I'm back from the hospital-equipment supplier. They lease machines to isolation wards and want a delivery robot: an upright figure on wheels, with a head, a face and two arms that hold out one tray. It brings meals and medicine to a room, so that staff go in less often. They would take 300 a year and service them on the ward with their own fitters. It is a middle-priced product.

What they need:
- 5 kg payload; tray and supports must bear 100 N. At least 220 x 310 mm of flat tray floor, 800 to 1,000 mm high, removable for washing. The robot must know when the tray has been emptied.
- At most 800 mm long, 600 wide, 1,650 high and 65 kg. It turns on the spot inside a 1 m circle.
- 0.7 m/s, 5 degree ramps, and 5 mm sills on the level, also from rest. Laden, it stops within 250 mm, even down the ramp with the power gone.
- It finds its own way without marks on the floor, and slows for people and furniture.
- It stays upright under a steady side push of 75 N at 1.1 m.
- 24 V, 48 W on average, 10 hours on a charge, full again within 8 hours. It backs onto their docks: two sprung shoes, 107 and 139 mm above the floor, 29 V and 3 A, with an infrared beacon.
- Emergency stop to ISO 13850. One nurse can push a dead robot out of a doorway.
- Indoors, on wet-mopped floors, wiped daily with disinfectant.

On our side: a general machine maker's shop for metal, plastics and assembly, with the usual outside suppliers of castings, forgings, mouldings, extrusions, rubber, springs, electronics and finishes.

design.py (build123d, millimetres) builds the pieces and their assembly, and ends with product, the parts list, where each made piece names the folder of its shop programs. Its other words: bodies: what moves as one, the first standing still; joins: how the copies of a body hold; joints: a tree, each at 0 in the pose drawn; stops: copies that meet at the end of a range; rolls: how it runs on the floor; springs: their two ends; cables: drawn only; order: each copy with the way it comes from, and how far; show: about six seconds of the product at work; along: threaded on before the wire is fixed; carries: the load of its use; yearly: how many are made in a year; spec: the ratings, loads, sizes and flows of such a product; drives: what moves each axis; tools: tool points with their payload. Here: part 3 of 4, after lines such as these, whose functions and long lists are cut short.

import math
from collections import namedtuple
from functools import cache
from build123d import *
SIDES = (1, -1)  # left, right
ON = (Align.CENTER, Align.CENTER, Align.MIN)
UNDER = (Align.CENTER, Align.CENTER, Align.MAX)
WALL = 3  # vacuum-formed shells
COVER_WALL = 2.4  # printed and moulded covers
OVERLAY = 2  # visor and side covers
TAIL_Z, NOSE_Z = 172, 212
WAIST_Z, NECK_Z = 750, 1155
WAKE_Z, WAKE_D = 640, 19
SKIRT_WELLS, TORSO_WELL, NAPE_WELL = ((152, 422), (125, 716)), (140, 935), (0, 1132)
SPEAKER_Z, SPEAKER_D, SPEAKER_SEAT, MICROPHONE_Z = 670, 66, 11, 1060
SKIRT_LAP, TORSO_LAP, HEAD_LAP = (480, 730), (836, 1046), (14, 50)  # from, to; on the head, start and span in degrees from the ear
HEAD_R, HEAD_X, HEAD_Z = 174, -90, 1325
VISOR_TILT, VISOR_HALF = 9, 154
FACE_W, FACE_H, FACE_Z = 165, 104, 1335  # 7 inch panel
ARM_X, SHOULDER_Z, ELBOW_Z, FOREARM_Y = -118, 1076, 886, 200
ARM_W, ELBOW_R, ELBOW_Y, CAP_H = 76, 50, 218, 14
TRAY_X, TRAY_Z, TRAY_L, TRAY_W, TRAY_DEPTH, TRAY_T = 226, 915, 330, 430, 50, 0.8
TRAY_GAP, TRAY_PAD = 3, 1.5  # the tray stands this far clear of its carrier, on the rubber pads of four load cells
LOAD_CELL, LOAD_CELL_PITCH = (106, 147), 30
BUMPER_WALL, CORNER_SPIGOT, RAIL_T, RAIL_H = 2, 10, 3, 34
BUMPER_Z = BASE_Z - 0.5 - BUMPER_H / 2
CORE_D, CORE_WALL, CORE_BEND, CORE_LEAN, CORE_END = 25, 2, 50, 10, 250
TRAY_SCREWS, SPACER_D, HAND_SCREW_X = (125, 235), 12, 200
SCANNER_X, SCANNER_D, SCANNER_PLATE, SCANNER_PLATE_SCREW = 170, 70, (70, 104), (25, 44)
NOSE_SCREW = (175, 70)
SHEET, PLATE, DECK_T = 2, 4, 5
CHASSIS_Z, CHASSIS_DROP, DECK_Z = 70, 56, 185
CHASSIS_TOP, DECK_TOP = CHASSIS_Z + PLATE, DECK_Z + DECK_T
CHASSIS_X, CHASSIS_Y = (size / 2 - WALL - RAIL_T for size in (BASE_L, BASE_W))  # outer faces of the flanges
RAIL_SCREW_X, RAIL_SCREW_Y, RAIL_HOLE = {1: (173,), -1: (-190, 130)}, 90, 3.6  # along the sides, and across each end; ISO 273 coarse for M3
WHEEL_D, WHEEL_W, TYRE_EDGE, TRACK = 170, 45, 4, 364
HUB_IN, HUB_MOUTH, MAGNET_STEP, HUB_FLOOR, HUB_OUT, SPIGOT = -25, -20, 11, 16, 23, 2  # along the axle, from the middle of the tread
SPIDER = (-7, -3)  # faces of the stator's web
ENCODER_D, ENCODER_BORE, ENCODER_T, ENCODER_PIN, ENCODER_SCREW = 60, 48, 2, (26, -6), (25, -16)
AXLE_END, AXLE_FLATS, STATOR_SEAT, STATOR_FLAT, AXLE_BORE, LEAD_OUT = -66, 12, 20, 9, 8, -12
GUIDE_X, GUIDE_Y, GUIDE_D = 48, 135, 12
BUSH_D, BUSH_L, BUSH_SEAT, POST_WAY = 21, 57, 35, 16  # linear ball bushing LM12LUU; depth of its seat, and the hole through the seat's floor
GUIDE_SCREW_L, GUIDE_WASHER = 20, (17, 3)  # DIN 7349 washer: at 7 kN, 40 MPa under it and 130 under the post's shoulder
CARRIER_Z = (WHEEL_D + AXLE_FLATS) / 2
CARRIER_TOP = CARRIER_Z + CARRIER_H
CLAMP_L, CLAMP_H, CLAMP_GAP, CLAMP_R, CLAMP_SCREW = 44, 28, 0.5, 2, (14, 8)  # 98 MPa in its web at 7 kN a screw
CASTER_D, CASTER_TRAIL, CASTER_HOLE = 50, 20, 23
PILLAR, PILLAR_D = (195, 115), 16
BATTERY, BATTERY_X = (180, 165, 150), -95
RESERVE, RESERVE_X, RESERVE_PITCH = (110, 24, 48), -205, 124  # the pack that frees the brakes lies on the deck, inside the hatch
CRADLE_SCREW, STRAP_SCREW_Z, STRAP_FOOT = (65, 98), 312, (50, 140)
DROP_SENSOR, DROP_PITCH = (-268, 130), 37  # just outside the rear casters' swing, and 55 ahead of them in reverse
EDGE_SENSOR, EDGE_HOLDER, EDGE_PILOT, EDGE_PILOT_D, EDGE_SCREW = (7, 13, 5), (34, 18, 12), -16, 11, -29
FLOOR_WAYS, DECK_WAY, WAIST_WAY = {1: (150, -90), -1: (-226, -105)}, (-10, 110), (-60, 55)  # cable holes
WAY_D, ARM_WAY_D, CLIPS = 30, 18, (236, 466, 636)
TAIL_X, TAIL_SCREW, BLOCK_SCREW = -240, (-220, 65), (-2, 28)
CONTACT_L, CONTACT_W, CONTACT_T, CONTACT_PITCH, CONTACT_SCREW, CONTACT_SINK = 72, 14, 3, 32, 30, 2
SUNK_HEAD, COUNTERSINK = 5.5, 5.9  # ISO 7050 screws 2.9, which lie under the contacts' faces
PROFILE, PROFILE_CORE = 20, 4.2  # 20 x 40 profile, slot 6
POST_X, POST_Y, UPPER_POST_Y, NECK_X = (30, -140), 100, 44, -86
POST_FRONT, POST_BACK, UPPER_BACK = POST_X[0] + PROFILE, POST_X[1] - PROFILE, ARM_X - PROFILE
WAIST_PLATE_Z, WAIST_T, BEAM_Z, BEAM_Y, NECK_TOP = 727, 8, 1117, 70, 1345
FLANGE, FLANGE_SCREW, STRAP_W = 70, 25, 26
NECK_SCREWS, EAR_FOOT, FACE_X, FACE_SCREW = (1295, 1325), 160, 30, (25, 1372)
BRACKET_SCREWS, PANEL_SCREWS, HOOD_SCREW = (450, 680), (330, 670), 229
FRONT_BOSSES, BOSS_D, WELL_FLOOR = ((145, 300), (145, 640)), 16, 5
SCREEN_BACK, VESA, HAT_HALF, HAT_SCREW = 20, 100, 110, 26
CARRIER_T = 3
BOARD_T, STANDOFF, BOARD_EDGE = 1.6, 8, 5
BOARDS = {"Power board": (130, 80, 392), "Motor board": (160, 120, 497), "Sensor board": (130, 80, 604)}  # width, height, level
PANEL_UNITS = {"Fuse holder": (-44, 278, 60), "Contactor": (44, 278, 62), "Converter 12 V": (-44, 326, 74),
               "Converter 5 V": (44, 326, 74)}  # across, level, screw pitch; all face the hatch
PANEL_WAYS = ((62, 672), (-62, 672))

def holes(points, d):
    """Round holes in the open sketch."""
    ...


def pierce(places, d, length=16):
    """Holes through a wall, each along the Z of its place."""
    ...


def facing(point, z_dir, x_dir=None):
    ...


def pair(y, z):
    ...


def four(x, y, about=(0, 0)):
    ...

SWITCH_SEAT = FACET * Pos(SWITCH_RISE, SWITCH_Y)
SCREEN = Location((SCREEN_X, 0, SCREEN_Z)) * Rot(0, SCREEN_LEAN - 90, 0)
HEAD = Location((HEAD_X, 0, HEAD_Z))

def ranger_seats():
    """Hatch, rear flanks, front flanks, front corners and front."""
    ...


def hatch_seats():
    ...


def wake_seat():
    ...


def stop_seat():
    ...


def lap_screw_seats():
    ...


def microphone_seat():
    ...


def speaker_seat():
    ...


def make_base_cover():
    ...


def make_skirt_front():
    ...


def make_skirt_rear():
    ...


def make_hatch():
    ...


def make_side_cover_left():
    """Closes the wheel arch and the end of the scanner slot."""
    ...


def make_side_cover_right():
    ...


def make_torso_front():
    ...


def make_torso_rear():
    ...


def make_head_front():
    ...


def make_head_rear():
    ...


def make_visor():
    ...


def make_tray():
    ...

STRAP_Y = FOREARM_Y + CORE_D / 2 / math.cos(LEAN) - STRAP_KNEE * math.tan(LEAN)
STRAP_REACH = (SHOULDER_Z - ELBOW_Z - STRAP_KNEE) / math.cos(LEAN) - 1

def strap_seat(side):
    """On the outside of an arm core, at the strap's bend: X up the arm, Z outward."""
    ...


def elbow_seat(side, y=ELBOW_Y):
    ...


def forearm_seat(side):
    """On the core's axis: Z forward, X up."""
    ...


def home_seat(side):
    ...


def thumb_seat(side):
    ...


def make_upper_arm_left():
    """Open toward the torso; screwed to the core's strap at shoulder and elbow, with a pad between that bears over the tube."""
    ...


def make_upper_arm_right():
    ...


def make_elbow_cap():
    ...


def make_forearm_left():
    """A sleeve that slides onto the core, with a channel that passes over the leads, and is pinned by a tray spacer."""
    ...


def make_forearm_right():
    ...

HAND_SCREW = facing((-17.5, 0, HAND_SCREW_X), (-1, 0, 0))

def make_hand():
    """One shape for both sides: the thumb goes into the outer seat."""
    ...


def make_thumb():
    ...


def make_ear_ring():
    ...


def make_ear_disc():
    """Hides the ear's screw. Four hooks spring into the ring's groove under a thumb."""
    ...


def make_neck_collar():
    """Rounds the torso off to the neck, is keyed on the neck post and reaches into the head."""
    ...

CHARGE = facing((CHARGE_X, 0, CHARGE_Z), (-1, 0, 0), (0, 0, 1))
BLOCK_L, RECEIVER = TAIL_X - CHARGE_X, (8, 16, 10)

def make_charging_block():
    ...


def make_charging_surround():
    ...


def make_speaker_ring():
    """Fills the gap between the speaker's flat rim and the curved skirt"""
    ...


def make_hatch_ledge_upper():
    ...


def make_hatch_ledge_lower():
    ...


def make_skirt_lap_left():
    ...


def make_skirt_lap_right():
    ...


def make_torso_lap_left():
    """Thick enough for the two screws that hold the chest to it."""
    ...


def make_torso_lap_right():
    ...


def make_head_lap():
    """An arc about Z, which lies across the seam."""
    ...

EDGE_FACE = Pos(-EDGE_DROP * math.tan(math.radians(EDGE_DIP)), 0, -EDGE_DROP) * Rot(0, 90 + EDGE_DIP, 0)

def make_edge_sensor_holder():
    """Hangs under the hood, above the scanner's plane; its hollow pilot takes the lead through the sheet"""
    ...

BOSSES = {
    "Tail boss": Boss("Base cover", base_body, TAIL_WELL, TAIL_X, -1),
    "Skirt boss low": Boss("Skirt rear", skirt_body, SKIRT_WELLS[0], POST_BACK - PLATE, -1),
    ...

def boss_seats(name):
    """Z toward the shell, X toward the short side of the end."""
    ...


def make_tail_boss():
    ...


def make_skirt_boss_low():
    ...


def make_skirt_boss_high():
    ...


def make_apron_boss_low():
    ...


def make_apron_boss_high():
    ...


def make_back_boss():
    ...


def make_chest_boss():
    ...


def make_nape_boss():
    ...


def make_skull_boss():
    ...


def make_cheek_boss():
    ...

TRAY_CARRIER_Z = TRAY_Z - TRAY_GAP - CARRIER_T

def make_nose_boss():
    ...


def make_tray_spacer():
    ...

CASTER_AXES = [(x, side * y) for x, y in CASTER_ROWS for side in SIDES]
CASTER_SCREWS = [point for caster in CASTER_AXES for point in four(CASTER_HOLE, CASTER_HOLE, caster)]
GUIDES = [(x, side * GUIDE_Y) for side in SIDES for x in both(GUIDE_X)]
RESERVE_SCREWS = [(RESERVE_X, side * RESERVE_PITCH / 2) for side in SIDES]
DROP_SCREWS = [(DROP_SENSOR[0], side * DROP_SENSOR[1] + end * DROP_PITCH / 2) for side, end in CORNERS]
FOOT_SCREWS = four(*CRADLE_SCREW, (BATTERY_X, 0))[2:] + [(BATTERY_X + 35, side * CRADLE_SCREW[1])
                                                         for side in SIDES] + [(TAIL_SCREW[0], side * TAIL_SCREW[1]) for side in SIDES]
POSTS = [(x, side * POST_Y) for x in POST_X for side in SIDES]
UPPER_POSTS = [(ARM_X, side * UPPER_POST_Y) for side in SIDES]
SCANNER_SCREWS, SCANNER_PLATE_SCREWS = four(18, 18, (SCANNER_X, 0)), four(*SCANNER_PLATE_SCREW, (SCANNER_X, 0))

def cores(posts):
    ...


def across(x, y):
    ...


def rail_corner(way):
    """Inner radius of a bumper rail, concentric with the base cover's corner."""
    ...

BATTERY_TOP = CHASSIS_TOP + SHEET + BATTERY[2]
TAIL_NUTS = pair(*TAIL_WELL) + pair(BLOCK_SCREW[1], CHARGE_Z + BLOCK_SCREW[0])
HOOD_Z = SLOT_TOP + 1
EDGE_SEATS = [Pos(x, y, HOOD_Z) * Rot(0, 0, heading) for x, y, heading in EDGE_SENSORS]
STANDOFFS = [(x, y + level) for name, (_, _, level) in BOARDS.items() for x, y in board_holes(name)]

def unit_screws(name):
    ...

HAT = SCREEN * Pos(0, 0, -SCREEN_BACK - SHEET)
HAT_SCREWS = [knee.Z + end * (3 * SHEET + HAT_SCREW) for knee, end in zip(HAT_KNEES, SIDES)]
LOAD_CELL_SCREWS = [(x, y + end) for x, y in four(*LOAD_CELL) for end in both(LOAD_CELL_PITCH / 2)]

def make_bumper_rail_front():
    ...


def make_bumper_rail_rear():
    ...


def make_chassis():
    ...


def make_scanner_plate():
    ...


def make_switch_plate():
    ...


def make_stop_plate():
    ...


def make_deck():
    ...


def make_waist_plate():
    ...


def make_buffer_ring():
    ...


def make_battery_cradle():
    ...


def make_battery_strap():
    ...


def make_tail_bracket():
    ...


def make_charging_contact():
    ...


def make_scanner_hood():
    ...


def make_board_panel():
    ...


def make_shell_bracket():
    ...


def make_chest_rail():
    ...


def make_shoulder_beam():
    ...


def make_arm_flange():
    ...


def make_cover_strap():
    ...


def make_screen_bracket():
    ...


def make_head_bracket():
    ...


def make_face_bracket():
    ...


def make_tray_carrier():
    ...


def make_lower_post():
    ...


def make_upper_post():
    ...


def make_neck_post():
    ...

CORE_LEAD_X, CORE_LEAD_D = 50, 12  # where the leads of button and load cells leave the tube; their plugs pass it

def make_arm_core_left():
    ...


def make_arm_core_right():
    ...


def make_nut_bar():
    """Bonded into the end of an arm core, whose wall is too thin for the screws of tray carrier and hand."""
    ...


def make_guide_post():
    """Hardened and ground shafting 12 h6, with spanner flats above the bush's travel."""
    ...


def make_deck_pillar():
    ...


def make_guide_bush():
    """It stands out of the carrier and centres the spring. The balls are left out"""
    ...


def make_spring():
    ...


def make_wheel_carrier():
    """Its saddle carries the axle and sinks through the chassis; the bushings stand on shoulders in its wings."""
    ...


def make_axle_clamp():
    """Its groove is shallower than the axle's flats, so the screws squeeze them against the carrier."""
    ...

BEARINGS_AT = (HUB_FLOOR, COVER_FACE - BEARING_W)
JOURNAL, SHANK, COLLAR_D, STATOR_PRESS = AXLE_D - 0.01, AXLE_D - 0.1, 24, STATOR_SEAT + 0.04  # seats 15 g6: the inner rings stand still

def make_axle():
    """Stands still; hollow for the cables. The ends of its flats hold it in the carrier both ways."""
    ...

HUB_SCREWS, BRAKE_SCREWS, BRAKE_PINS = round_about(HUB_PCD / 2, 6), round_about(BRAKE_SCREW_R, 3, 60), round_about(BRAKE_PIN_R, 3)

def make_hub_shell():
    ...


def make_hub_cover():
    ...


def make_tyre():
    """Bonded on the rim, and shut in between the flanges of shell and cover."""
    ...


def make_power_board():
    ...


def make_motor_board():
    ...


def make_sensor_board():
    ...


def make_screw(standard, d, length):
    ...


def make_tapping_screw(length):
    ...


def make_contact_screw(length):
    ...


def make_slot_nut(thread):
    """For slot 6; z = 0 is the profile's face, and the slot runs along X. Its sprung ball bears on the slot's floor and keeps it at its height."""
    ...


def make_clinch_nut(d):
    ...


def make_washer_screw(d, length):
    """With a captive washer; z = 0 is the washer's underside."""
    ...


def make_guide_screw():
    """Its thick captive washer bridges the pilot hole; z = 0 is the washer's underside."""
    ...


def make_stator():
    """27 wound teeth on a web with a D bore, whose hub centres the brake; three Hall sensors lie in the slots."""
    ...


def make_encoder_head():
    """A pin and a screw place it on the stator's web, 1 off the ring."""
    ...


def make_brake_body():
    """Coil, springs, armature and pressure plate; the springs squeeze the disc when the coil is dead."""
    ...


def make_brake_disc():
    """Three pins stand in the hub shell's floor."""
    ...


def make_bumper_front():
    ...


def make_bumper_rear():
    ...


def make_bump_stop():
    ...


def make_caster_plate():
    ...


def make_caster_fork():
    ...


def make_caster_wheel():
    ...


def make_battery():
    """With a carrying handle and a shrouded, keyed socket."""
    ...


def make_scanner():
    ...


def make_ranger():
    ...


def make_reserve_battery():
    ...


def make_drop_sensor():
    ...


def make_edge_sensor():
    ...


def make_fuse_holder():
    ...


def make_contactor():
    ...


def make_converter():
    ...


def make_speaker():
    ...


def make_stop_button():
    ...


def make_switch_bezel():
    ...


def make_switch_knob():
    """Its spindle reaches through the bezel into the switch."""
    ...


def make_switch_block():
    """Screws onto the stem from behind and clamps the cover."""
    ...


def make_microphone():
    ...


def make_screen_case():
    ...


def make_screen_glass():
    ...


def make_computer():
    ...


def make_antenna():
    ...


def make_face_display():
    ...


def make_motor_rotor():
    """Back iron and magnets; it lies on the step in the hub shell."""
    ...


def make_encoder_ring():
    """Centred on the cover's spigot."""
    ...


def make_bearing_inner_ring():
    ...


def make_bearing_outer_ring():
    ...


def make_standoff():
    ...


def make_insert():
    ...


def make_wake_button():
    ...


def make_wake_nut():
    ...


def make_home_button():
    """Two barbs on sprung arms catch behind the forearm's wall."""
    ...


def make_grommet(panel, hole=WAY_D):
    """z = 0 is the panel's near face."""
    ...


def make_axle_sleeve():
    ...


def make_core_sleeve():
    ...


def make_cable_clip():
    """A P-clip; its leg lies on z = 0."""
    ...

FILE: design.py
def make_docking_receiver():
    """A left and a right eye with a baffle between them give the heading to the dock."""
    with BuildPart() as receiver:
        Box(*RECEIVER, align=UNDER)
        pierce(across(0, 4), 5, 8)
    return receiver.part


SENSOR_TIP = CARRIER_T + TRAY_GAP - TRAY_PAD


def make_tray_sensor():
    with BuildPart() as cell:
        with BuildSketch():
            SlotOverall(LOAD_CELL_PITCH + 10, 22, rotation=90)
            holes(across(0, LOAD_CELL_PITCH / 2), 3)
        extrude(amount=-6)
        Cylinder(6, SENSOR_TIP, align=ON)
    return cell.part


def make_sensor_pad():
    with BuildPart() as pad:
        Cylinder(6, TRAY_PAD, align=ON)
    return pad.part


# ---------------------------------------------------------------- where the copies stand
UP, DOWN, AHEAD, BEHIND = (0, 0, 1), (0, 0, -1), (1, 0, 0), (-1, 0, 0)
FLIP = Rot(180, 0, 0)


def upright(points, z):
    return [Pos(x, y, z) for x, y in points]


def hanging(points, z):
    return [Pos(x, y, z) * FLIP for x, y in points]


def on_face(x, way, points):
    """On an upright face across the robot: Z along X one way or the other, X up."""
    return [facing((x, y, z), (way, 0, 0), UP) for y, z in points]


def from_behind(x, z=0):
    """X to the right and Y up for someone who stands behind the robot."""
    return facing((x, 0, z), BEHIND, (0, -1, 0))


def raised(places, height):
    return [place * Pos(0, 0, height) for place in places]


def each(frames, places):
    return [frame * place for frame in frames for place in places]


WHEELS = [facing((0, side * TRACK / 2, WHEEL_D / 2), (0, side, 0), UP) for side in SIDES]
CARRIERS = upright(across(0, GUIDE_Y), CARRIER_Z)
CASTERS = upright(CASTER_AXES, 0)
PANEL = from_behind(POST_FRONT + SHEET)
EARS = [facing((HEAD_X, 0, HEAD_Z), (0, side, 0), UP) for side in SIDES]
FLANGES = [facing((ARM_X, side * BEAM_Y, SHOULDER_Z), (0, side, 0), UP) for side in SIDES]
FOREARMS = [forearm_seat(side) for side in SIDES]
COMPUTER = HAT * FLIP
TRAY_POINTS = [point for x in TRAY_SCREWS for point in across(x, FOREARM_Y)]
SLOT_SEATS = {  # slot nuts, by the bracket that they hold
    "Hood": on_face(POST_FRONT, 1, pair(POST_Y, HOOD_SCREW)),
    "Panel": on_face(POST_FRONT, 1, [p for z in PANEL_SCREWS for p in pair(POST_Y, z)]),
    "Bracket": on_face(POST_BACK, -1, [p for z in BRACKET_SCREWS for p in pair(POST_Y, z)]),
    "Strap": on_face(POST_BACK, -1, pair(POST_Y, STRAP_SCREW_Z)),
    "Clip": [facing((POST_X[0] - PROFILE / 2, side * (POST_Y + PROFILE / 2), z), (0, side, 0), (0, 0, -side)) for z in CLIPS for side in SIDES],
    "Rail": on_face(UPPER_BACK, -1, pair(UPPER_POST_Y, TORSO_WELL[1])),
    "Screen": on_face(UPPER_BACK, -1, [p for z in HAT_SCREWS for p in pair(UPPER_POST_Y, z)]),
    "Head": on_face(NECK_X - PROFILE, -1, [(0, z) for z in NECK_SCREWS]),
    "Face": on_face(NECK_X + PROFILE, 1, [(0, z) for z in NECK_SCREWS]),
}
SLOTS = [(bracket, seat) for bracket, seats in SLOT_SEATS.items() for seat in seats]
SLOT_SCREWS = {"Slot screw": (SHEET, 8), "Long slot screw": (PLATE, 10)}  # the plate that it clamps, and its length
SLOTS_OF = {name: [slot for slot in SLOTS if (slot[0] in ("Bracket", "Head")) == (plate == PLATE)] for name, (plate, _) in SLOT_SCREWS.items()}
INSERT_BOSSES = [name for name, spec in BOSSES.items() if spec.way > 0]


def well_screws(*names):
    return [place for name in names for place in raised(boss_seats(name), WELL_FLOOR)]


UNIT_SEATS = [PANEL * Pos(*point, SHEET) for name in PANEL_UNITS for point in unit_screws(name)]
TRAY_CARRIER = Pos(TRAY_X, 0, TRAY_CARRIER_Z)
NUTS = {  # self-clinching, wherever a sheet is thinner than its screw: thread, sheet, places
    "Caster nut": (6, "Chassis", upright(CASTER_SCREWS, CHASSIS_TOP)),
    "Stop nut": (6, "Deck", upright(across(0, GUIDE_Y), DECK_TOP)),
    "Flange nut": (6, "Shoulder beam", each(FLANGES, hanging(four(FLANGE_SCREW, FLANGE_SCREW), -PLATE))),
    "Tail nut": (4, "Tail bracket", on_face(TAIL_X + SHEET, 1, TAIL_NUTS)),
    "Unit nut": (4, "Board panel", each(UNIT_SEATS, [Pos(0, 0, -SHEET) * FLIP])),
    "Arm nut": (4, "Cover strap", [seat * FLIP for side in SIDES for seat in (strap_seat(side) * Pos(STRAP_REACH, 0), elbow_seat(side, STRAP_Y))]),
    "Ear nut": (4, "Head bracket", each(EARS, [Pos(0, 0, EAR_FOOT - PLATE) * FLIP])),
}
RAIL_SEATS = [seat for way, along in RAIL_SCREW_X.items() for seat in (
    *on_face(way * (CHASSIS_X - PLATE), -way, pair(RAIL_SCREW_Y, BUMPER_Z)),
    *(facing((x, side * (CHASSIS_Y - PLATE), BUMPER_Z), (0, -side, 0)) for x in along for side in SIDES))]
CAP, BUTTON = "ISO4762", "ISO7380"

SCREWS = {  # standard, thread, length, places; all are bought with a nylon locking patch
    "Caster screw": (BUTTON, 6, 12, hanging(CASTER_SCREWS, CHASSIS_Z - 3)),
    "Leg screw": (CAP, 6, 16, hanging(four(*PILLAR), CHASSIS_Z) + upright(four(*PILLAR), DECK_TOP)),
    "Reserve screw": (CAP, 4, 8, upright(RESERVE_SCREWS, DECK_TOP + 2)),
    "Clamp screw": (CAP, 6, 40, each(CARRIERS, hanging(four(*CLAMP_SCREW), -CLAMP_GAP - CLAMP_H))),
    "Hub screw": (BUTTON, 4, 12, each(WHEELS, hanging(HUB_SCREWS, HUB_IN))),
    "Foot screw": (BUTTON, 4, 6, upright(FOOT_SCREWS, CHASSIS_TOP + SHEET)),
    "Brake screw": (CAP, 3, 10, each(WHEELS, hanging(BRAKE_SCREWS, SPIDER[0]))),
    "Encoder screw": (CAP, 3, 6, each(WHEELS, hanging([ENCODER_SCREW], SPIDER[0] - 2.5))),
    "Cell screw": (BUTTON, 3, 8, each([TRAY_CARRIER], upright(LOAD_CELL_SCREWS, CARRIER_T))),
    "Sensor screw": (CAP, 3, 6, hanging(DROP_SCREWS, CHASSIS_Z - 2)),
    "Scanner screw": (CAP, 4, 8, hanging(SCANNER_SCREWS + SCANNER_PLATE_SCREWS, DECK_Z - SHEET)),
    "Post screw": (CAP, 5, 16, hanging(cores(POSTS), DECK_Z) + upright(cores(POSTS), WAIST_PLATE_Z + WAIST_T)),
    "Upper post screw": (CAP, 5, 16, hanging(cores(UPPER_POSTS), WAIST_PLATE_Z) + upright(cores(UPPER_POSTS), BEAM_Z + PLATE)),
    "Neck screw": (CAP, 5, 16, hanging(cores([(NECK_X, 0)]), BEAM_Z)),
    "Board screw": (CAP, 3, 6, each([PANEL], upright(STANDOFFS, STANDOFF + BOARD_T))),
    "Unit screw": (BUTTON, 4, 8, raised(UNIT_SEATS, 2)),
    "Flange screw": (CAP, 6, 14, each(FLANGES, upright(four(FLANGE_SCREW, FLANGE_SCREW), PLATE))),
    "Computer screw": (CAP, 4, 10, each([COMPUTER], upright(four(VESA / 2, VESA / 2), 2))),
    "Display screw": (CAP, 4, 8, on_face(FACE_X - SHEET, -1, pair(*FACE_SCREW))),
    "Block screw": (CAP, 4, 10, each([CHARGE], upright(across(*BLOCK_SCREW), WELL_FLOOR - BLOCK_L))),
    "Nose screw": (BUTTON, 4, 30, upright(across(*NOSE_SCREW), NOSE_Z)),
    "Tail screw": (CAP, 4, 10, well_screws("Tail boss")),
    "Apron screw": (CAP, 4, 10, on_face(POST_FRONT, -1, [p for at in FRONT_BOSSES for p in pair(*at)])),
    "Skirt screw": (CAP, 4, 10, well_screws("Skirt boss low", "Skirt boss high")),
    "Torso screw": (CAP, 4, 16, well_screws("Back boss")),
    "Nape screw": (CAP, 4, 10, well_screws("Nape boss")),
    "Head screw": (CAP, 4, 16, well_screws("Skull boss")),
    "Hatch screw": (BUTTON, 4, 10, raised(hatch_seats(), 0.15)),
    "Ear screw": (BUTTON, 4, 10, raised(EARS, EAR_FOOT + COVER_WALL)),
    "Shoulder screw": (BUTTON, 4, 8, [strap_seat(side) * Pos(STRAP_REACH, 0, SHEET + 3.15) for side in SIDES]),
    "Elbow screw": (BUTTON, 4, 16, [elbow_seat(side, ELBOW_Y + 6) for side in SIDES]),
    "Hand screw": (BUTTON, 4, 16, each(FOREARMS, [HAND_SCREW])),
    "Carrier screw": (BUTTON, 4, 30, upright(TRAY_POINTS, TRAY_CARRIER_Z + CARRIER_T)),
}

LAPS = ["Skirt lap left", "Skirt lap right", "Torso lap left", "Torso lap right"]
IN_PLACE = ["Base cover", "Skirt front", "Skirt rear", "Hatch", "Hatch ledge upper", "Hatch ledge lower", "Side cover left", "Side cover right",
            "Charging surround", "Bumper front", "Bumper rear", *LAPS,
            "Torso front", "Torso rear", "Upper arm left", "Upper arm right", "Arm core left", "Arm core right"]
PLACES = {
    "Chassis": [Pos(0, 0, CHASSIS_Z)],
    "Bumper rail front": [facing((CHASSIS_X, 0, BUMPER_Z), AHEAD, (0, 1, 0))],
    "Bumper rail rear": [facing((-CHASSIS_X, 0, BUMPER_Z), BEHIND, (0, 1, 0))],
    "Bumper screw": RAIL_SEATS,
    "Drop sensor": each(hanging(across(*DROP_SENSOR), CHASSIS_Z), [Rot(0, 0, 90)]),
    "Edge sensor holder": EDGE_SEATS,
    "Edge sensor": each(EDGE_SEATS, [EDGE_FACE]),
    "Holder screw": each(EDGE_SEATS, [Pos(EDGE_SCREW, 0, SHEET)]),
    "Caster plate": CASTERS,
    "Caster fork": CASTERS,
    "Caster wheel": each(CASTERS, [facing((-CASTER_TRAIL, 0, CASTER_D / 2), (0, 1, 0))]),
    "Guide post": upright(GUIDES, CHASSIS_TOP),
    "Guide screw": hanging(GUIDES, CHASSIS_Z) + upright(GUIDES, DECK_TOP),
    "Deck pillar": upright(four(*PILLAR), CHASSIS_TOP),
    "Buffer ring": upright(GUIDES, CHASSIS_TOP),
    "Guide bush": upright(GUIDES, CARRIER_TOP - BUSH_SEAT),
    "Spring": upright(GUIDES, CARRIER_TOP),
    "Bump stop": upright(across(0, GUIDE_Y), DECK_Z),
    "Wheel carrier": CARRIERS,
    "Axle clamp": raised(CARRIERS, -CLAMP_GAP),
    **dict.fromkeys(("Axle", "Motor stator", "Motor rotor", "Encoder head", "Encoder ring", "Brake body", "Brake disc",
                     "Hub shell", "Hub cover", "Tyre"), WHEELS),
    **dict.fromkeys(("Bearing inner ring", "Bearing outer ring"), each(WHEELS, [Pos(0, 0, z) for z in BEARINGS_AT])),
    "Battery cradle": [Pos(BATTERY_X, 0, CHASSIS_TOP)],
    "Battery": [Pos(BATTERY_X, 0, CHASSIS_TOP + SHEET)],
    "Battery strap": [Pos(POST_BACK + SHEET, 0, BATTERY_TOP)],
    "Reserve battery": [Pos(RESERVE_X, 0, DECK_TOP) * Rot(0, 0, 90)],
    "Tail bracket": [Pos(TAIL_X + 2 * SHEET, 0, CHASSIS_TOP)],
    "Charging block": [CHARGE],
    "Charging contact": each([CHARGE], upright(pair(CONTACT_PITCH / 2, 0), -CONTACT_SINK)),
    "Contact screw": each([CHARGE], upright(four(CONTACT_PITCH / 2, CONTACT_SCREW), CONTACT_T - CONTACT_SINK - (COUNTERSINK - SUNK_HEAD) / 2)),
    "Docking receiver": [CHARGE],
    "Switch plate": [SWITCH_SEAT],
    "Main switch bezel": raised([SWITCH_SEAT], OVERLAY),
    "Main switch knob": raised([SWITCH_SEAT], OVERLAY),
    "Main switch": [SWITCH_SEAT],
    "Stop plate": raised([stop_seat()], 0.1),
    "Stop button": raised([stop_seat()], OVERLAY + 0.1),
    "Stop switch": raised([stop_seat()], -0.15),
    "Deck": [Pos(0, 0, DECK_Z)],
    "Scanner plate": [Pos(0, 0, DECK_Z - SHEET)],
    "Laser scanner": [Pos(SCANNER_X, 0, DECK_Z)],
    "Scanner hood": [Pos(0, 0, HOOD_Z)],
    "Lower post": upright(POSTS, DECK_TOP),
    "Waist plate": [Pos(0, 0, WAIST_PLATE_Z)],
    "Upper post": upright(UPPER_POSTS, WAIST_PLATE_Z + WAIST_T),
    "Shoulder beam": [Pos(ARM_X, 0, BEAM_Z)],
    "Neck post": [Pos(NECK_X, 0, BEAM_Z + PLATE)],
    "Slot nut": [seat for _, seat in SLOTS],
    **{name: raised([seat for _, seat in SLOTS_OF[name]], plate) for name, (plate, _) in SLOT_SCREWS.items()},
    "Cable clip": SLOT_SEATS["Clip"],
    "Floor grommet": upright(FLOOR_WAYS.values(), CHASSIS_TOP),
    "Deck grommet": upright(across(*DECK_WAY), DECK_TOP),
    "Waist grommet": upright(across(*WAIST_WAY), WAIST_PLATE_Z + WAIST_T),
    "Panel grommet": each([PANEL], upright(PANEL_WAYS, SHEET)),
    "Shoulder grommet": each(FLANGES, [Pos(0, 0, -PLATE) * FLIP]),
    "Nape nut": on_face(NECK_X - PROFILE, -1, [NAPE_WELL]),
    "Shell bracket": [facing((POST_BACK - PLATE, 0, 0), AHEAD, (0, 1, 0)), from_behind(POST_BACK)],
    "Chest rail": [from_behind(UPPER_BACK, TORSO_WELL[1])],
    "Board panel": [PANEL],
    "Standoff": each([PANEL], upright(STANDOFFS, 0)),
    **{name: [PANEL * Pos(0, level, STANDOFF)] for name, (_, _, level) in BOARDS.items()},
    **{name: [PANEL * Pos(x, level, SHEET)] for name, (x, level, _) in PANEL_UNITS.items()},
    "Screen bracket": [HAT],
    "Screen case": [SCREEN],
    "Screen glass": [SCREEN],
    "Computer": [COMPUTER],
    "Antenna": [COMPUTER * facing((25, 56, 14), (0, 1, 0))],
    "Ranger": ranger_seats(),
    "Wake button": raised([wake_seat()], 0.1),
    "Wake nut": raised([wake_seat()], -WALL - 3.1),
    "Speaker ring": [speaker_seat()],
    "Speaker": raised([speaker_seat()], -SPEAKER_SEAT),
    "Axle sleeve": each(WHEELS, [facing((COLLAR_D / 2 + 0.5, 0, LEAD_OUT), AHEAD), Pos(0, 0, AXLE_END - 1) * FLIP]),
    "Core sleeve": upright(across(CORE_LEAD_X, FOREARM_Y), ELBOW_Z - CORE_D / 2),
    "Microphone": [microphone_seat()],
    "Arm flange": FLANGES,
    "Cover strap": [strap_seat(side) for side in SIDES],
    "Elbow cap": [elbow_seat(side) for side in SIDES],
    "Forearm left": FOREARMS[:1],
    "Forearm right": FOREARMS[1:],
    "Nut bar": FOREARMS,
    "Hand": FOREARMS,
    "Thumb": [forearm_seat(side) * thumb_seat(side) for side in SIDES],
    "Home button": [forearm_seat(side) * home_seat(side) for side in SIDES],
    "Tray spacer": upright(TRAY_POINTS, ELBOW_Z + CORE_D / 2),
    "Tray carrier": [TRAY_CARRIER],
    "Tray sensor": each([TRAY_CARRIER], upright(four(*LOAD_CELL), 0)),
    "Sensor pad": each([TRAY_CARRIER], upright(four(*LOAD_CELL), SENSOR_TIP)),
    "Tray": [Pos(TRAY_X, 0, TRAY_Z)],
    "Neck collar": [Pos(HEAD_X, 0, NECK_Z)],
    "Head bracket": [from_behind(NECK_X - PROFILE, HEAD_Z)],
    "Face bracket": on_face(NECK_X + PROFILE, 1, [(0, NECK_TOP)]),
    "Face display": on_face(FACE_X, 1, [(0, FACE_Z)]),
    "Head front": [HEAD],
    "Head rear": [HEAD],
    "Head lap": [from_behind(HEAD_X, HEAD_Z) * Rot(0, 0, ear + start) for ear in (0, 180) for start in (HEAD_LAP[0], -sum(HEAD_LAP))],
    "Lap screw": raised(lap_screw_seats(), 0.05),
    "Visor": [HEAD * Rot(0, -VISOR_TILT, 0)],
    "Ear ring": EARS,
    "Ear disc": EARS,
    "Boss insert": [seat * FLIP for name in INSERT_BOSSES for seat in boss_seats(name)],
    "Hatch insert": raised(hatch_seats(), -WALL - 0.05),
    **{name: boss_seats(name) for name in BOSSES},
    "Nose boss": upright(across(*NOSE_SCREW), DECK_TOP),
    **{name: [Location()] for name in IN_PLACE},
    **{name: spec[-1] for name, spec in (NUTS | SCREWS).items()},
}


def placed(name, piece):
    return [place * piece for place in PLACES[name]]


def screws(name):
    return placed(name, make_screw(*SCREWS[name][:3]))


if __name__ == "__main__":
    assembly = Compound(children=[
        *placed("Chassis", make_chassis()),  # Chassis
        *placed("Bumper front", make_bumper_front()),  # Bumper front
        *placed("Bumper rear", make_bumper_rear()),  # Bumper rear
        *placed("Bumper rail front", make_bumper_rail_front()),  # Bumper rail front
        *placed("Bumper rail rear", make_bumper_rail_rear()),  # Bumper rail rear
        *placed("Bumper screw", make_washer_screw(3, 8)),  # Bumper screw
        *placed("Drop sensor", make_drop_sensor()),  # Drop sensor
        *placed("Edge sensor holder", make_edge_sensor_holder()),  # Edge sensor holder
        *placed("Edge sensor", make_edge_sensor()),  # Edge sensor
        *placed("Holder screw", make_tapping_screw(9.5)),  # Holder screw
        *placed("Caster plate", make_caster_plate()),  # Caster plate
        *placed("Caster fork", make_caster_fork()),  # Caster fork
        *placed("Caster wheel", make_caster_wheel()),  # Caster wheel
        *placed("Guide post", make_guide_post()),  # Guide post
        *placed("Guide screw", make_guide_screw()),  # Guide screw
        *placed("Deck pillar", make_deck_pillar()),  # Deck pillar
        *placed("Buffer ring", make_buffer_ring()),  # Buffer ring
        *placed("Guide bush", make_guide_bush()),  # Guide bush
        *placed("Spring", make_spring()),  # Spring
        *placed("Bump stop", make_bump_stop()),  # Bump stop
        *placed("Wheel carrier", make_wheel_carrier()),  # Wheel carrier
        *placed("Axle clamp", make_axle_clamp()),  # Axle clamp
        *placed("Axle", make_axle()),  # Axle
        *placed("Motor stator", make_stator()),  # Motor stator
        *placed("Motor rotor", make_motor_rotor()),  # Motor rotor
        *placed("Encoder head", make_encoder_head()),  # Encoder head
        *placed("Encoder ring", make_encoder_ring()),  # Encoder ring
        *placed("Brake body", make_brake_body()),  # Brake body
        *placed("Brake disc", make_brake_disc()),  # Brake disc
        *placed("Hub shell", make_hub_shell()),  # Hub shell
        *placed("Hub cover", make_hub_cover()),  # Hub cover
        *placed("Tyre", make_tyre()),  # Tyre
        *placed("Bearing inner ring", make_bearing_inner_ring()),  # Bearing inner ring
        *placed("Bearing outer ring", make_bearing_outer_ring()),  # Bearing outer ring
        *placed("Battery cradle", make_battery_cradle()),  # Battery cradle
        *placed("Battery", make_battery()),  # Battery
        *placed("Battery strap", make_battery_strap()),  # Battery strap
        *placed("Reserve battery", make_reserve_battery()),  # Reserve battery
        *placed("Tail bracket", make_tail_bracket()),  # Tail bracket
        *placed("Charging block", make_charging_block()),  # Charging block
        *placed("Charging contact", make_charging_contact()),  # Charging contact
        *placed("Contact screw", make_contact_screw(13)),  # Contact screw
        *placed("Docking receiver", make_docking_receiver()),  # Docking receiver
        *placed("Switch plate", make_switch_plate()),  # Switch plate
        *placed("Main switch bezel", make_switch_bezel()),  # Main switch bezel
        *placed("Main switch knob", make_switch_knob()),  # Main switch knob
        *placed("Main switch", make_switch_block()),  # Main switch
        *placed("Stop plate", make_stop_plate()),  # Stop plate
        *placed("Stop button", make_stop_button()),  # Stop button
        *placed("Stop switch", make_switch_block()),  # Stop switch
        *placed("Deck", make_deck()),  # Deck
        *placed("Scanner plate", make_scanner_plate()),  # Scanner plate
        *placed("Laser scanner", make_scanner()),  # Laser scanner
        *placed("Scanner hood", make_scanner_hood()),  # Scanner hood
        *placed("Lower post", make_lower_post()),  # Lower post
        *placed("Waist plate", make_waist_plate()),  # Waist plate
        *placed("Upper post", make_upper_post()),  # Upper post
        *placed("Shoulder beam", make_shoulder_beam()),  # Shoulder beam
        *placed("Neck post", make_neck_post()),  # Neck post
        *placed("Slot nut", make_slot_nut(5)),  # Slot nut
        *placed("Slot screw", make_washer_screw(5, SLOT_SCREWS["Slot screw"][1])),  # Slot screw
        *placed("Long slot screw", make_washer_screw(5, SLOT_SCREWS["Long slot screw"][1])),  # Long slot screw
        *placed("Cable clip", make_cable_clip()),  # Cable clip
        *placed("Floor grommet", make_grommet(PLATE)),  # Floor grommet
        *placed("Deck grommet", make_grommet(DECK_T)),  # Deck grommet
        *placed("Waist grommet", make_grommet(WAIST_T)),  # Waist grommet
        *placed("Panel grommet", make_grommet(SHEET)),  # Panel grommet
        *placed("Shoulder grommet", make_grommet(PLATE, ARM_WAY_D)),  # Shoulder grommet
        *placed("Nape nut", make_slot_nut(4)),  # Nape nut
        *placed("Shell bracket", make_shell_bracket()),  # Shell bracket
        *placed("Chest rail", make_chest_rail()),  # Chest rail
        *placed("Board panel", make_board_panel()),  # Board panel
        *placed("Standoff", make_standoff()),  # Standoff
        *placed("Power board", make_power_board()),  # Power board
        *placed("Motor board", make_motor_board()),  # Motor board
        *placed("Sensor board", make_sensor_board()),  # Sensor board
        *placed("Fuse holder", make_fuse_holder()),  # Fuse holder
        *placed("Contactor", make_contactor()),  # Contactor
        *placed("Converter 12 V", make_converter()),  # Converter 12 V
        *placed("Converter 5 V", make_converter()),  # Converter 5 V
        *placed("Screen bracket", make_screen_bracket()),  # Screen bracket
        *placed("Screen case", make_screen_case()),  # Screen case
        *placed("Screen glass", make_screen_glass()),  # Screen glass
        *placed("Computer", make_computer()),  # Computer
        *placed("Antenna", make_antenna()),  # Antenna
        *placed("Ranger", make_ranger()),  # Ranger
        *placed("Wake button", make_wake_button()),  # Wake button
        *placed("Wake nut", make_wake_nut()),  # Wake nut
        *placed("Speaker ring", make_speaker_ring()),  # Speaker ring
        *placed("Speaker", make_speaker()),  # Speaker
        *placed("Axle sleeve", make_axle_sleeve()),  # Axle sleeve
        *placed("Core sleeve", make_core_sleeve()),  # Core sleeve
        *placed("Microphone", make_microphone()),  # Microphone
        *placed("Arm flange", make_arm_flange()),  # Arm flange
        *placed("Cover strap", make_cover_strap()),  # Cover strap
        *placed("Elbow cap", make_elbow_cap()),  # Elbow cap
        *placed("Forearm left", make_forearm_left()),  # Forearm left
        *placed("Forearm right", make_forearm_right()),  # Forearm right
        *placed("Nut bar", make_nut_bar()),  # Nut bar
        *placed("Hand", make_hand()),  # Hand
        *placed("Thumb", make_thumb()),  # Thumb
        *placed("Home button", make_home_button()),  # Home button
        *placed("Tray spacer", make_tray_spacer()),  # Tray spacer
        *placed("Tray carrier", make_tray_carrier()),  # Tray carrier
        *placed("Tray sensor", make_tray_sensor()),  # Tray sensor
        *placed("Sensor pad", make_sensor_pad()),  # Sensor pad
        *placed("Tray", make_tray()),  # Tray
        *placed("Neck collar", make_neck_collar()),  # Neck collar
        *placed("Head bracket", make_head_bracket()),  # Head bracket
        *placed("Face bracket", make_face_bracket()),  # Face bracket
        *placed("Face display", make_face_display()),  # Face display
        *placed("Head front", make_head_front()),  # Head front
        *placed("Head rear", make_head_rear()),  # Head rear
        *placed("Head lap", make_head_lap()),  # Head lap
        *placed("Skirt lap left", make_skirt_lap_left()),  # Skirt lap left
        *placed("Skirt lap right", make_skirt_lap_right()),  # Skirt lap right
        *placed("Torso lap left", make_torso_lap_left()),  # Torso lap left
        *placed("Torso lap right", make_torso_lap_right()),  # Torso lap right
        *placed("Lap screw", make_tapping_screw(9.5)),  # Lap screw
        *placed("Visor", make_visor()),  # Visor
        *placed("Ear ring", make_ear_ring()),  # Ear ring
        *placed("Ear disc", make_ear_disc()),  # Ear disc
        *placed("Boss insert", make_insert()),  # Boss insert
        *placed("Hatch insert", make_insert()),  # Hatch insert
        *placed("Tail boss", make_tail_boss()),  # Tail boss
        *placed("Skirt boss low", make_skirt_boss_low()),  # Skirt boss low
        *placed("Skirt boss high", make_skirt_boss_high()),  # Skirt boss high
        *placed("Apron boss low", make_apron_boss_low()),  # Apron boss low
        *placed("Apron boss high", make_apron_boss_high()),  # Apron boss high
        *placed("Back boss", make_back_boss()),  # Back boss
        *placed("Chest boss", make_chest_boss()),  # Chest boss
        *placed("Nape boss", make_nape_boss()),  # Nape boss
        *placed("Skull boss", make_skull_boss()),  # Skull boss
        *placed("Cheek boss", make_cheek_boss()),  # Cheek boss
        *placed("Nose boss", make_nose_boss()),  # Nose boss
        *placed("Base cover", make_base_cover()),  # Base cover
        *placed("Skirt front", make_skirt_front()),  # Skirt front
        *placed("Skirt rear", make_skirt_rear()),  # Skirt rear
        *placed("Hatch", make_hatch()),  # Hatch
        *placed("Hatch ledge upper", make_hatch_ledge_upper()),  # Hatch ledge upper
        *placed("Hatch ledge lower", make_hatch_ledge_lower()),  # Hatch ledge lower
        *placed("Side cover left", make_side_cover_left()),  # Side cover left
        *placed("Side cover right", make_side_cover_right()),  # Side cover right
        *placed("Charging surround", make_charging_surround()),  # Charging surround
        *placed("Torso front", make_torso_front()),  # Torso front
        *placed("Torso rear", make_torso_rear()),  # Torso rear
        *placed("Upper arm left", make_upper_arm_left()),  # Upper arm left
        *placed("Upper arm right", make_upper_arm_right()),  # Upper arm right
        *placed("Arm core left", make_arm_core_left()),  # Arm core left
        *placed("Arm core right", make_arm_core_right()),  # Arm core right
        *placed("Caster nut", make_clinch_nut(6)),  # Caster nut
        *placed("Stop nut", make_clinch_nut(6)),  # Stop nut
        *placed("Flange nut", make_clinch_nut(6)),  # Flange nut
        *placed("Tail nut", make_clinch_nut(4)),  # Tail nut
        *placed("Unit nut", make_clinch_nut(4)),  # Unit nut
        *placed("Arm nut", make_clinch_nut(4)),  # Arm nut
        *placed("Ear nut", make_clinch_nut(4)),  # Ear nut
        *screws("Caster screw"),  # Caster screw
        *screws("Leg screw"),  # Leg screw
        *screws("Reserve screw"),  # Reserve screw
        *screws("Clamp screw"),  # Clamp screw
        *screws("Hub screw"),  # Hub screw
        *screws("Foot screw"),  # Foot screw
        *screws("Brake screw"),  # Brake screw
        *screws("Encoder screw"),  # Encoder screw
        *screws("Cell screw"),  # Cell screw
        *screws("Sensor screw"),  # Sensor screw
        *screws("Scanner screw"),  # Scanner screw
        *screws("Post screw"),  # Post screw
        *screws("Upper post screw"),  # Upper post screw
        *screws("Neck screw"),  # Neck screw
        *screws("Board screw"),  # Board screw
        *screws("Unit screw"),  # Unit screw
        *screws("Flange screw"),  # Flange screw
        *screws("Computer screw"),  # Computer screw
        *screws("Display screw"),  # Display screw
        *screws("Block screw"),  # Block screw
        *screws("Nose screw"),  # Nose screw
        *screws("Tail screw"),  # Tail screw
        *screws("Apron screw"),  # Apron screw
        *screws("Skirt screw"),  # Skirt screw
        *screws("Torso screw"),  # Torso screw
        *screws("Nape screw"),  # Nape screw
        *screws("Head screw"),  # Head screw
        *screws("Hatch screw"),  # Hatch screw
        *screws("Ear screw"),  # Ear screw
        *screws("Shoulder screw"),  # Shoulder screw
        *screws("Elbow screw"),  # Elbow screw
        *screws("Hand screw"),  # Hand screw
        *screws("Carrier screw"),  # Carrier screw
    ])


# ---------------------------------------------------------------- the product
WHITE, YELLOW, BLACK = "#f1eee2 paint", "#f0cd22 paint", "black plastic"
STEEL, SHEET_ALLOY, BAR_ALLOY = "mild steel S235", "aluminium 5052-H32", "aluminium 6061-T6"
MADE = [  # material, finish, pieces
    ("ABS", WHITE, ["Base cover", "Skirt front", "Skirt rear", "Hatch", "Torso front", "Torso rear", "Head front", "Head rear",
                    "Upper arm left", "Upper arm right", "Forearm left", "Forearm right", "Hand", "Charging surround"]),
    ("ABS", YELLOW, ["Side cover left", "Side cover right", "Thumb"]),
    ("PETG", WHITE, ["Neck collar"]),
    ("PETG", YELLOW, ["Elbow cap"]),
    ("PETG", "#f1eee2 plastic", ["Hatch ledge upper", "Hatch ledge lower", *LAPS]),
    ("ABS", "#f0cd22 plastic", ["Ear ring", "Stop plate"]),
    ("ABS", "#f1eee2 plastic", ["Ear disc", "Switch plate", "Head lap"]),
    ("ABS", "dark grey plastic", [*BOSSES, "Nose boss", "Speaker ring"]),
    ("ABS", BLACK, ["Charging block", "Edge sensor holder"]),
    ("PC", "#0d0d12 plastic", ["Visor"]),
    ("rubber EPDM", "black rubber", ["Buffer ring"]),
    ("rubber NR", "black rubber", ["Tyre"]),
    (STEEL, "black paint", ["Chassis", "Bumper rail front", "Bumper rail rear"]),
    (STEEL, "zinc steel", ["Battery cradle", "Battery strap", "Tail bracket", "Board panel", "Shell bracket", "Chest rail",
                           "Arm flange", "Arm core left", "Arm core right", "Scanner plate"]),
    ("structural steel S355", "zinc steel", ["Shoulder beam", "Cover strap"]),
    ("steel C45", "blackened steel", ["Axle"]),
    ("spring steel", "blackened steel", ["Spring"]),
    ("hardened shaft steel", "steel", ["Guide post"]),
    ("stainless steel 304", "stainless steel", ["Tray"]),
    (SHEET_ALLOY, "aluminium", ["Deck", "Screen bracket", "Head bracket", "Face bracket", "Tray carrier"]),
    (SHEET_ALLOY, "black paint", ["Scanner hood"]),
    (BAR_ALLOY, "aluminium", ["Waist plate", "Wheel carrier", "Axle clamp", "Hub shell", "Hub cover", "Deck pillar", "Tray spacer", "Nut bar"]),
    ("aluminium 6063-T6", "aluminium", ["Lower post", "Upper post", "Neck post"]),
    ("copper", "nickel", ["Charging contact"]),
    ("FR4", "green", list(BOARDS)),
]


def tapped(d, pitch, points, start, end):
    return [{"male": False, "d": d, "pitch": pitch, "from": [x, y, start], "to": [x, y, end]} for x, y in points]


def stud(d, pitch, start, end):
    return [{"male": True, "d": d, "pitch": pitch, "from": [0, 0, start], "to": [0, 0, end]}]


def unit(name, grams, finish=BLACK, **more):
    return {"bought": name, "grams": grams, "finish": finish, **more}


CASTER_UNIT = "swivel plate castor, 50 mm polyurethane wheel, 70 high, 50 kg"
MOTOR_UNIT = "frameless brushless outrunner motor 138 x 18 with Hall sensors, 24 V 100 W, 4 N m rated at 5 A, 10 N m peak at 12.5 A"
SELECTOR_UNIT = "rotary selector head with three detents and 22 mm stem"
# The two brakes give 141 N: without power they stop the laden robot at 1.5 m/s2 down a 5 degree ramp.
BRAKE_UNIT = "spring-applied brake 88 x 19, 6 N m, released by 24 V 8 W, held by 2 W"
ENCODER_UNIT = "magnetic ring encoder, 4096 counts, 5 V"
SCREEN_UNIT = "10.1 inch open-frame touch display 12 V 6 W, VESA 100"
BOUGHT = {
    "Caster plate": unit(CASTER_UNIT, 120, "zinc steel"),
    "Caster fork": unit(CASTER_UNIT, 100, "zinc steel"),
    "Caster wheel": unit(CASTER_UNIT, 50, "dark grey plastic"),
    "Motor stator": unit(MOTOR_UNIT, 1020, "copper", material="electrical steel M270-35A", threads=tapped(3, 0.5, [ENCODER_SCREW], *SPIDER)),
    "Motor rotor": unit(MOTOR_UNIT, 360, "blackened steel", material=STEEL),
    "Encoder head": unit(ENCODER_UNIT, 5),
    "Encoder ring": unit(ENCODER_UNIT, 10, "blackened steel"),
    "Brake body": unit(BRAKE_UNIT, 570, "blackened steel", material=STEEL, threads=tapped(3, 0.5, BRAKE_SCREWS, SPIDER[1], SPIDER[1] + 8)),
    "Brake disc": unit(BRAKE_UNIT, 60, "zinc steel", material=STEEL),
    "Bearing inner ring": {"bought": "BEARING 6002"},
    "Bearing outer ring": {"bought": "BEARING 6002"},
    "Guide bush": unit("linear ball bushing LM12LUU, 12 x 21 x 57, sealed and greased", 80, "steel", material="bearing steel 100Cr6"),
    "Guide screw": unit(f"socket cap screw M6x{GUIDE_SCREW_L} with captive washer 17 x 3", 11, "zinc steel", material="bolt steel 23MnB4",
                        threads=stud(6, 1, 0, GUIDE_WASHER[1] - GUIDE_SCREW_L)),
    "Bump stop": unit("rubber buffer 20 x 35 with M6 stud", 20, "black rubber", material="rubber NR", threads=stud(6, 1, 0, 10)),
    "Battery": unit("LiFePO4 battery pack 24 V 22.8 Ah with protection board (BMS), thermistor, handle and XT60 socket", 5500, "blue plastic"),
    "Reserve battery": unit("NiMH battery pack 24 V 0.7 Ah in a case with screw ears, with resettable fuse and plug", 290, "green plastic"),
    "Laser scanner": unit("360 degree laser scanner (lidar) 5 V 2.5 W, USB", 190, threads=tapped(4, 0.7, four(18, 18), 0, 10)),

    "Ranger": unit("ultrasonic range sensor 5 V, two 16 mm transducers", 9, "dark grey plastic"),
    "Drop sensor": unit("infrared distance sensor 5 V", 5),
    "Edge sensor": unit("time-of-flight distance sensor 5 V, 2 m, 25 degree field, 100 readings a second", 2),
    **{f"Bumper {end}": unit(f"safety edge {section}, supplied as a U with two moulded active corners R{rail_corner(way) + RAIL_T:g}, "
                             "end plugs and 8k2 end resistor, 24 V 10 mA", grams, "black rubber", material="rubber EPDM")
       for end, way, section, grams in (("front", 1, "42 x 21 with lip", 250), ("rear", -1, "42 x 21, across the tail 42 x 26", 460))},
    "Docking receiver": unit("twin infrared docking receiver 5 V", 3),
    "Tray sensor": unit("button load cell 200 N, half bridge, 1 mV/V, 3.3 V", 14, "stainless steel", threads=tapped(3, 0.5, across(0, LOAD_CELL_PITCH / 2), 0, -6)),
    "Sensor pad": unit("self-adhesive rubber pad 12 x 1.5", 0.2, "black rubber", material="rubber EPDM"),
    "Main switch bezel": unit(SELECTOR_UNIT, 12, threads=stud(22, 1.5, 0, -14)),
    "Main switch knob": unit(SELECTOR_UNIT, 6),
    "Main switch": unit("rotary main switch, two poles, positions on, off and push, 32 V 30 A", 45, "dark grey plastic",
                        threads=tapped(22, 1.5, [(0, 0)], -WALL, -15)),
    "Stop button": unit("latching red mushroom head with 22 mm stem", 20, "#b3261e plastic", threads=stud(22, 1.5, 0, -14)),
    "Stop switch": unit("emergency stop switch, two NC contacts, 24 V 3 A", 30, "dark grey plastic", threads=tapped(22, 1.5, [(0, 0)], -WALL, -15)),
    "Wake button": unit("push button switch 19 mm, 24 V 1 A", 18, "#9aa0c4 plastic", threads=stud(WAKE_D - 0.2, 1, 0, -12)),
    "Wake nut": unit("ring nut for 19 mm panel fittings", 3, "stainless steel", threads=tapped(WAKE_D - 0.2, 1, [(0, 0)], 0, 3)),
    "Home button": unit("flush piezo button switch 22 mm, 24 V 0.2 A, snap-in, with plug", 10),
    "Microphone": unit("electret microphone capsule 9.8 mm, 3 V", 2),
    "Speaker": unit("loudspeaker 66 mm, 8 ohm 5 W", 120),
    "Fuse holder": unit("blade fuse 32 V 25 A in holder", 30),
    "Contactor": unit("DC contactor 24 V 50 A, coil 2 W", 190, "dark grey plastic"),
    "Converter 12 V": unit("DC-DC converter 24 V to 12 V 5 A", 110, "aluminium"),
    "Converter 5 V": unit("DC-DC converter 24 V to 5 V 5 A", 110, "aluminium"),
    "Screen case": unit(SCREEN_UNIT, 560, threads=tapped(4, 0.7, four(VESA / 2, VESA / 2), -SCREEN_BACK, 8 - SCREEN_BACK)),
    "Screen glass": unit(SCREEN_UNIT, 110, "#fbf3d5 plastic"),
    "Computer": unit("fanless quad-core computer 12 V 10 W with Wi-Fi, CAN and audio", 380, "aluminium",
                     threads=[{"male": False, "d": 6, "pitch": 0.75, "from": [25, 56, 14], "to": [25, 48, 14]}]),
    "Antenna": unit("Wi-Fi stub antenna", 8, threads=stud(6, 0.75, 0, -6)),
    "Face display": unit("7 inch display 5 V 3 W", 240, threads=tapped(4, 0.7, across(FACE_SCREW[1] - FACE_Z, FACE_SCREW[0]), 0, 8)),
    "Slot nut": unit("T-slot nut M5 with spring ball, slot 6", 3, "zinc steel", material=STEEL, threads=tapped(5, 0.8, [(0, 0)], -0.4, -4.8)),
    "Nape nut": unit("T-slot nut M4 with spring ball, slot 6", 3, "zinc steel", material=STEEL, threads=tapped(4, 0.7, [(0, 0)], -0.4, -4.8)),
    "Axle sleeve": unit("nylon cable bush 7.7 x 8", 0.1, "white plastic", material="PA6"),
    "Core sleeve": unit(f"nylon cable bush for a {CORE_LEAD_D} hole", 0.2, "white plastic", material="PA6"),
    "Cable clip": unit("nylon P-clip 22 mm", 3, material="PA6"),
    **{f"{word} grommet": unit(f"open grommet {hole} for a {panel} mm panel", 3, "black rubber", material="rubber EPDM")
       for word, hole, panel in (("Floor", WAY_D, PLATE), ("Deck", WAY_D, DECK_T), ("Waist", WAY_D, WAIST_T), ("Panel", WAY_D, SHEET),
                                 ("Shoulder", ARM_WAY_D, PLATE))},
    "Standoff": {"bought": f"STANDOFF M3x{STANDOFF}"},
    **{name: {"bought": f"CLINCH M{d}"} for name, (d, _, _) in NUTS.items()},
    **{name: unit(f"button head screw M5x{length} with captive lock washer", 3, "zinc steel", material=STEEL, threads=stud(5, 0.8, 0, 1 - length))
       for name, (_, length) in SLOT_SCREWS.items()},
    "Bumper screw": unit("button head screw M3x8 with captive lock washer", 1, "zinc steel", material=STEEL, threads=stud(3, 0.5, 0, -7)),
    "Boss insert": {"bought": "INSERT M4x8"},
    "Hatch insert": {"bought": "INSERT M4x8"},
    "Contact screw": unit("countersunk tapping screw ISO 7050 2.9 x 13", 0.5, "stainless steel", material="stainless steel 304",
                          threads=stud(2.9, -1.1, -1.3, -13)),
    "Holder screw": {"bought": "TAPPING 2.9x9.5"},
    "Lap screw": {"bought": "TAPPING 2.9x9.5"},
    **{name: {"bought": f"{standard} M{d}x{length}"} for name, (standard, d, length, _) in SCREWS.items()},
}
PIECES = {name: {"folder": name.lower().replace(" ", "_"), "material": material, "finish": finish}
          for material, finish, names in MADE for name in names} | BOUGHT
HANDS = (("left", 1, 1), ("right", 2, -1))  # word, copy number, side


def copies(*names):
    return [f"{name}-{k + 1}" for name in names for k in range(len(PLACES[name]))]


def half_of(number, *names):
    """The first (1) or second (2) half of each piece's copies."""
    return [copy for name in names for copy in copies(name)[(number - 1) * len(PLACES[name]) // 2:number * len(PLACES[name]) // 2]]


def place_of(copy):
    name, _, number = copy.rpartition("-")
    return PLACES[name][int(number) - 1]


def joined(firsts, seconds, how):
    """Each of the first copies to its share of the second."""
    return [[first, seconds[k * len(seconds) // len(firsts)], how] for k, first in enumerate(firsts)]


def bosses_of(shell):
    return copies(*[name for name, spec in BOSSES.items() if spec.shell == shell])


RANGERS_OF = {"Hatch": copies("Ranger")[:1], "Skirt rear": copies("Ranger")[1:3], "Skirt front": copies("Ranger")[3:]}
JOINS = [
    *(join for name, spec in BOSSES.items() for join in joined(copies(name), copies(spec.shell), "glue")),  # methacrylate adhesive
    *(join for shell, rangers in RANGERS_OF.items() for join in joined(rangers, copies(shell), "glue")),
    *joined(copies("Nose boss", "Charging surround"), copies("Base cover"), "glue"),
    *joined(copies("Hatch ledge upper", "Hatch ledge lower"), copies("Skirt rear"), "glue"),
    *joined(copies("Side cover left", "Side cover right"), copies("Skirt rear"), "glue"),  # peelable double-sided tape
    *joined(copies(*LAPS), copies("Skirt front", "Torso rear"), "glue"),
    *joined(copies("Head lap"), copies("Head rear"), "glue"),
    *joined(copies("Bumper front", "Bumper rear"), copies("Bumper rail front", "Bumper rail rear"), "glue"),
    *joined(copies("Buffer ring"), copies("Chassis"), "glue"),
    *joined(copies("Edge sensor"), copies("Edge sensor holder"), "glue"),
    *joined(copies("Speaker ring", "Speaker"), copies("Skirt front", "Speaker ring"), "glue"),
    *joined(copies("Visor"), copies("Head front"), "glue"),
    *joined(copies("Microphone"), copies("Torso front"), "glue"),
    *joined(copies("Docking receiver"), copies("Charging block"), "glue"),
    *joined(copies("Sensor pad"), copies("Tray sensor"), "glue"),
    *joined(copies("Thumb"), copies("Hand"), "glue"),
    *joined(copies("Home button"), copies("Forearm left", "Forearm right"), "snap"),
    *joined(copies("Tyre"), copies("Hub shell"), "glue"),
    *joined(copies("Motor rotor"), copies("Hub shell"), "glue"),  # retaining compound, against a shoulder
    *joined(copies("Encoder ring"), copies("Hub cover"), "glue"),  # on a turned spigot
    *joined(copies("Motor stator"), copies("Axle"), "press"),
    *joined(copies("Bearing outer ring"), ["Hub shell-1", "Hub cover-1", "Hub shell-2", "Hub cover-2"], "press"),
    *joined(copies("Guide bush"), copies("Wheel carrier"), "glue"),  # retaining compound, against a shoulder
    *joined(copies("Axle sleeve"), copies("Axle"), "glue"),
    *joined(copies("Core sleeve"), copies("Arm core left", "Arm core right"), "glue"),
    *joined(copies("Nut bar"), copies("Arm core left", "Arm core right"), "glue"),  # epoxy, after plating
    *joined(copies("Standoff"), copies("Board panel"), "press"),
    *(join for name, (_, sheet, _) in NUTS.items() for join in joined(copies(name), copies(sheet), "press")),
    *joined(copies("Boss insert"), copies(*INSERT_BOSSES), "press"),  # knurled and melted in
    *joined(copies("Hatch insert"), copies("Hatch ledge upper", "Hatch ledge lower"), "press"),  # knurled and melted in
    *joined(copies("Floor grommet"), copies("Chassis"), "snap"),
    *joined(copies("Deck grommet", "Waist grommet", "Shoulder grommet"), copies("Deck", "Waist plate", "Shoulder beam"), "snap"),
    *joined(copies("Panel grommet"), copies("Board panel"), "snap"),
    *joined(copies("Ear disc"), copies("Ear ring"), "snap"),
    *joined(copies("Arm flange"), copies("Arm core left", "Arm core right"), "weld"),  # TIG fillet all round
    *joined(copies("Cover strap"), copies("Arm core left", "Arm core right"), "weld"),  # TIG stitches
]


def put(names, way=None, travel=60):
    return {"put": names, "from": list(way), "travel": travel} if way else {"put": names}


def fit(names, way=1, travel=35):
    """Steps that bring copies in along their own Z, from above it (1) or from below (-1)."""
    steps = {}
    for name in names:
        steps.setdefault(tuple(round(v, 5) for v in Plane(place_of(name)).z_dir * way), []).append(name)
    return [put(group, direction, travel) for direction, group in steps.items()]


def group(name, steps, way, travel):
    return [{"group": name, "steps": steps}, put([f"@{name}"], way, travel)]


def gussets_of(shell):
    """Each front boss takes its insert, and is then pegged to the frame."""
    pairs = [(insert, host) for insert, host in zip(copies("Boss insert"), copies(*INSERT_BOSSES)) if host in bosses_of(shell)]
    return [step for insert, host in pairs for step in group(host.lower(), [put([host]), *fit([insert])], AHEAD, 30)]


def laps_of(shell):
    return [put([f"{shell} lap {word}-1"], (0, -side, 0), 40) for word, _, side in HANDS]


def slot_nuts(*brackets):
    """They are pushed down the slots, the lowest first, and stay where they are left."""
    nuts = [f"Slot nut-{k + 1}" for k, (bracket, _) in enumerate(SLOTS) if bracket in brackets]
    levels = sorted({round(place_of(nut).position.Z) for nut in nuts})
    return [put([nut for nut in nuts if round(place_of(nut).position.Z) == level], UP, 540) for level in levels]


def slot_screws(name):
    return fit([f"{screw}-{k + 1}" for screw, slots in SLOTS_OF.items() for k, (bracket, _) in enumerate(slots) if bracket == name], travel=12)


def drive_module(word, n, side):
    out, inward = (0, side, 0), (0, -side, 0)
    bearings = list(zip(half_of(n, "Bearing inner ring"), half_of(n, "Bearing outer ring")))
    return group(f"{word} drive", [
        put([f"Axle-{n}"]),
        *fit(half_of(n, "Axle sleeve")),
        put([f"Motor stator-{n}"], out),
        put([f"Brake body-{n}", f"Brake disc-{n}"], out),
        put([f"Encoder head-{n}"], inward),
        *fit(half_of(n, "Brake screw", "Encoder screw")),
        *group(f"{word} hub", [put([f"Hub shell-{n}"]), put(list(bearings[0]), inward), put([f"Motor rotor-{n}"], inward), put([f"Tyre-{n}"], out)], out, 70),
        *group(f"{word} hub cover", [put([f"Hub cover-{n}"]), put(list(bearings[1]), out), put([f"Encoder ring-{n}"], out)], inward, 80),
        *fit(half_of(n, "Hub screw")),
        *group(f"{word} slider", [put([f"Wheel carrier-{n}"]), put(half_of(n, "Guide bush"), UP)], UP, 100),
        put([f"Axle clamp-{n}"], DOWN, 100),
        *fit(half_of(n, "Clamp screw")),
    ], UP, 200)


def arm_core(word, n, side):
    """Its leads are drawn in on the bench, and lie forward under the tube while the forearm slides on."""
    out = (0, side, 0)
    strap = group(f"{word} strap", [put([f"Cover strap-{n}"]), *fit(half_of(n, "Arm nut"))], out, 60)  # the nuts go in after plating
    return group(f"{word} arm core", [put([f"Arm core {word}-1"]), *fit([f"Arm flange-{n}"], -1), *strap, put([f"Core sleeve-{n}"], DOWN)], out, 60)


def arm_covers(word, n, side):
    out = (0, side, 0)
    return [
        put([f"Upper arm {word}-1"], out, 130),
        put([f"Elbow cap-{n}"], out),
        *fit([f"Shoulder screw-{n}", f"Elbow screw-{n}"]),
        put([f"Forearm {word}-1"], AHEAD, 330),
        put([f"Hand-{n}"], AHEAD, 120),
        *fit([f"Hand screw-{n}", f"Thumb-{n}", f"Home button-{n}"], travel=60),
    ]


TILT = math.radians(VISOR_TILT)
ORDER = [
    # Running gear
    put(copies("Chassis")),
    *fit(copies("Caster nut")),
    *(put([f"Caster {part}-{n}" for part in ("plate", "fork", "wheel")], DOWN, 80) for n in range(1, 5)),
    *fit(copies("Caster screw"), travel=12),
    *(step for end, way in (("front", AHEAD), ("rear", BEHIND))
      for step in group(f"{end} bumper", [put([f"Bumper rail {end}-1"]), put([f"Bumper {end}-1"], way, 460)], way, 460)),
    *fit(copies("Bumper screw"), travel=12),
    *fit(copies("Drop sensor")),
    *fit(copies("Sensor screw")),
    put(copies("Guide post", "Deck pillar", "Battery cradle", "Floor grommet"), UP),
    *group("tail", [put(copies("Tail bracket")), *fit(copies("Tail nut"))], UP, 60),
    *fit(half_of(1, "Leg screw", "Guide screw") + copies("Foot screw")),
    put(copies("Buffer ring"), UP, 130),
    *(step for hand in HANDS for step in drive_module(*hand)),
    put(copies("Spring"), UP),
    *group("deck", [
        put(copies("Deck")),
        put(copies("Lower post", "Deck grommet", "Stop nut"), UP),
        *fit(half_of(1, "Post screw")),
        put(copies("Bump stop"), DOWN),
    ], UP, 80),
    *fit(half_of(2, "Leg screw", "Guide screw")),
    put(copies("Reserve battery"), UP),
    *fit(copies("Reserve screw")),
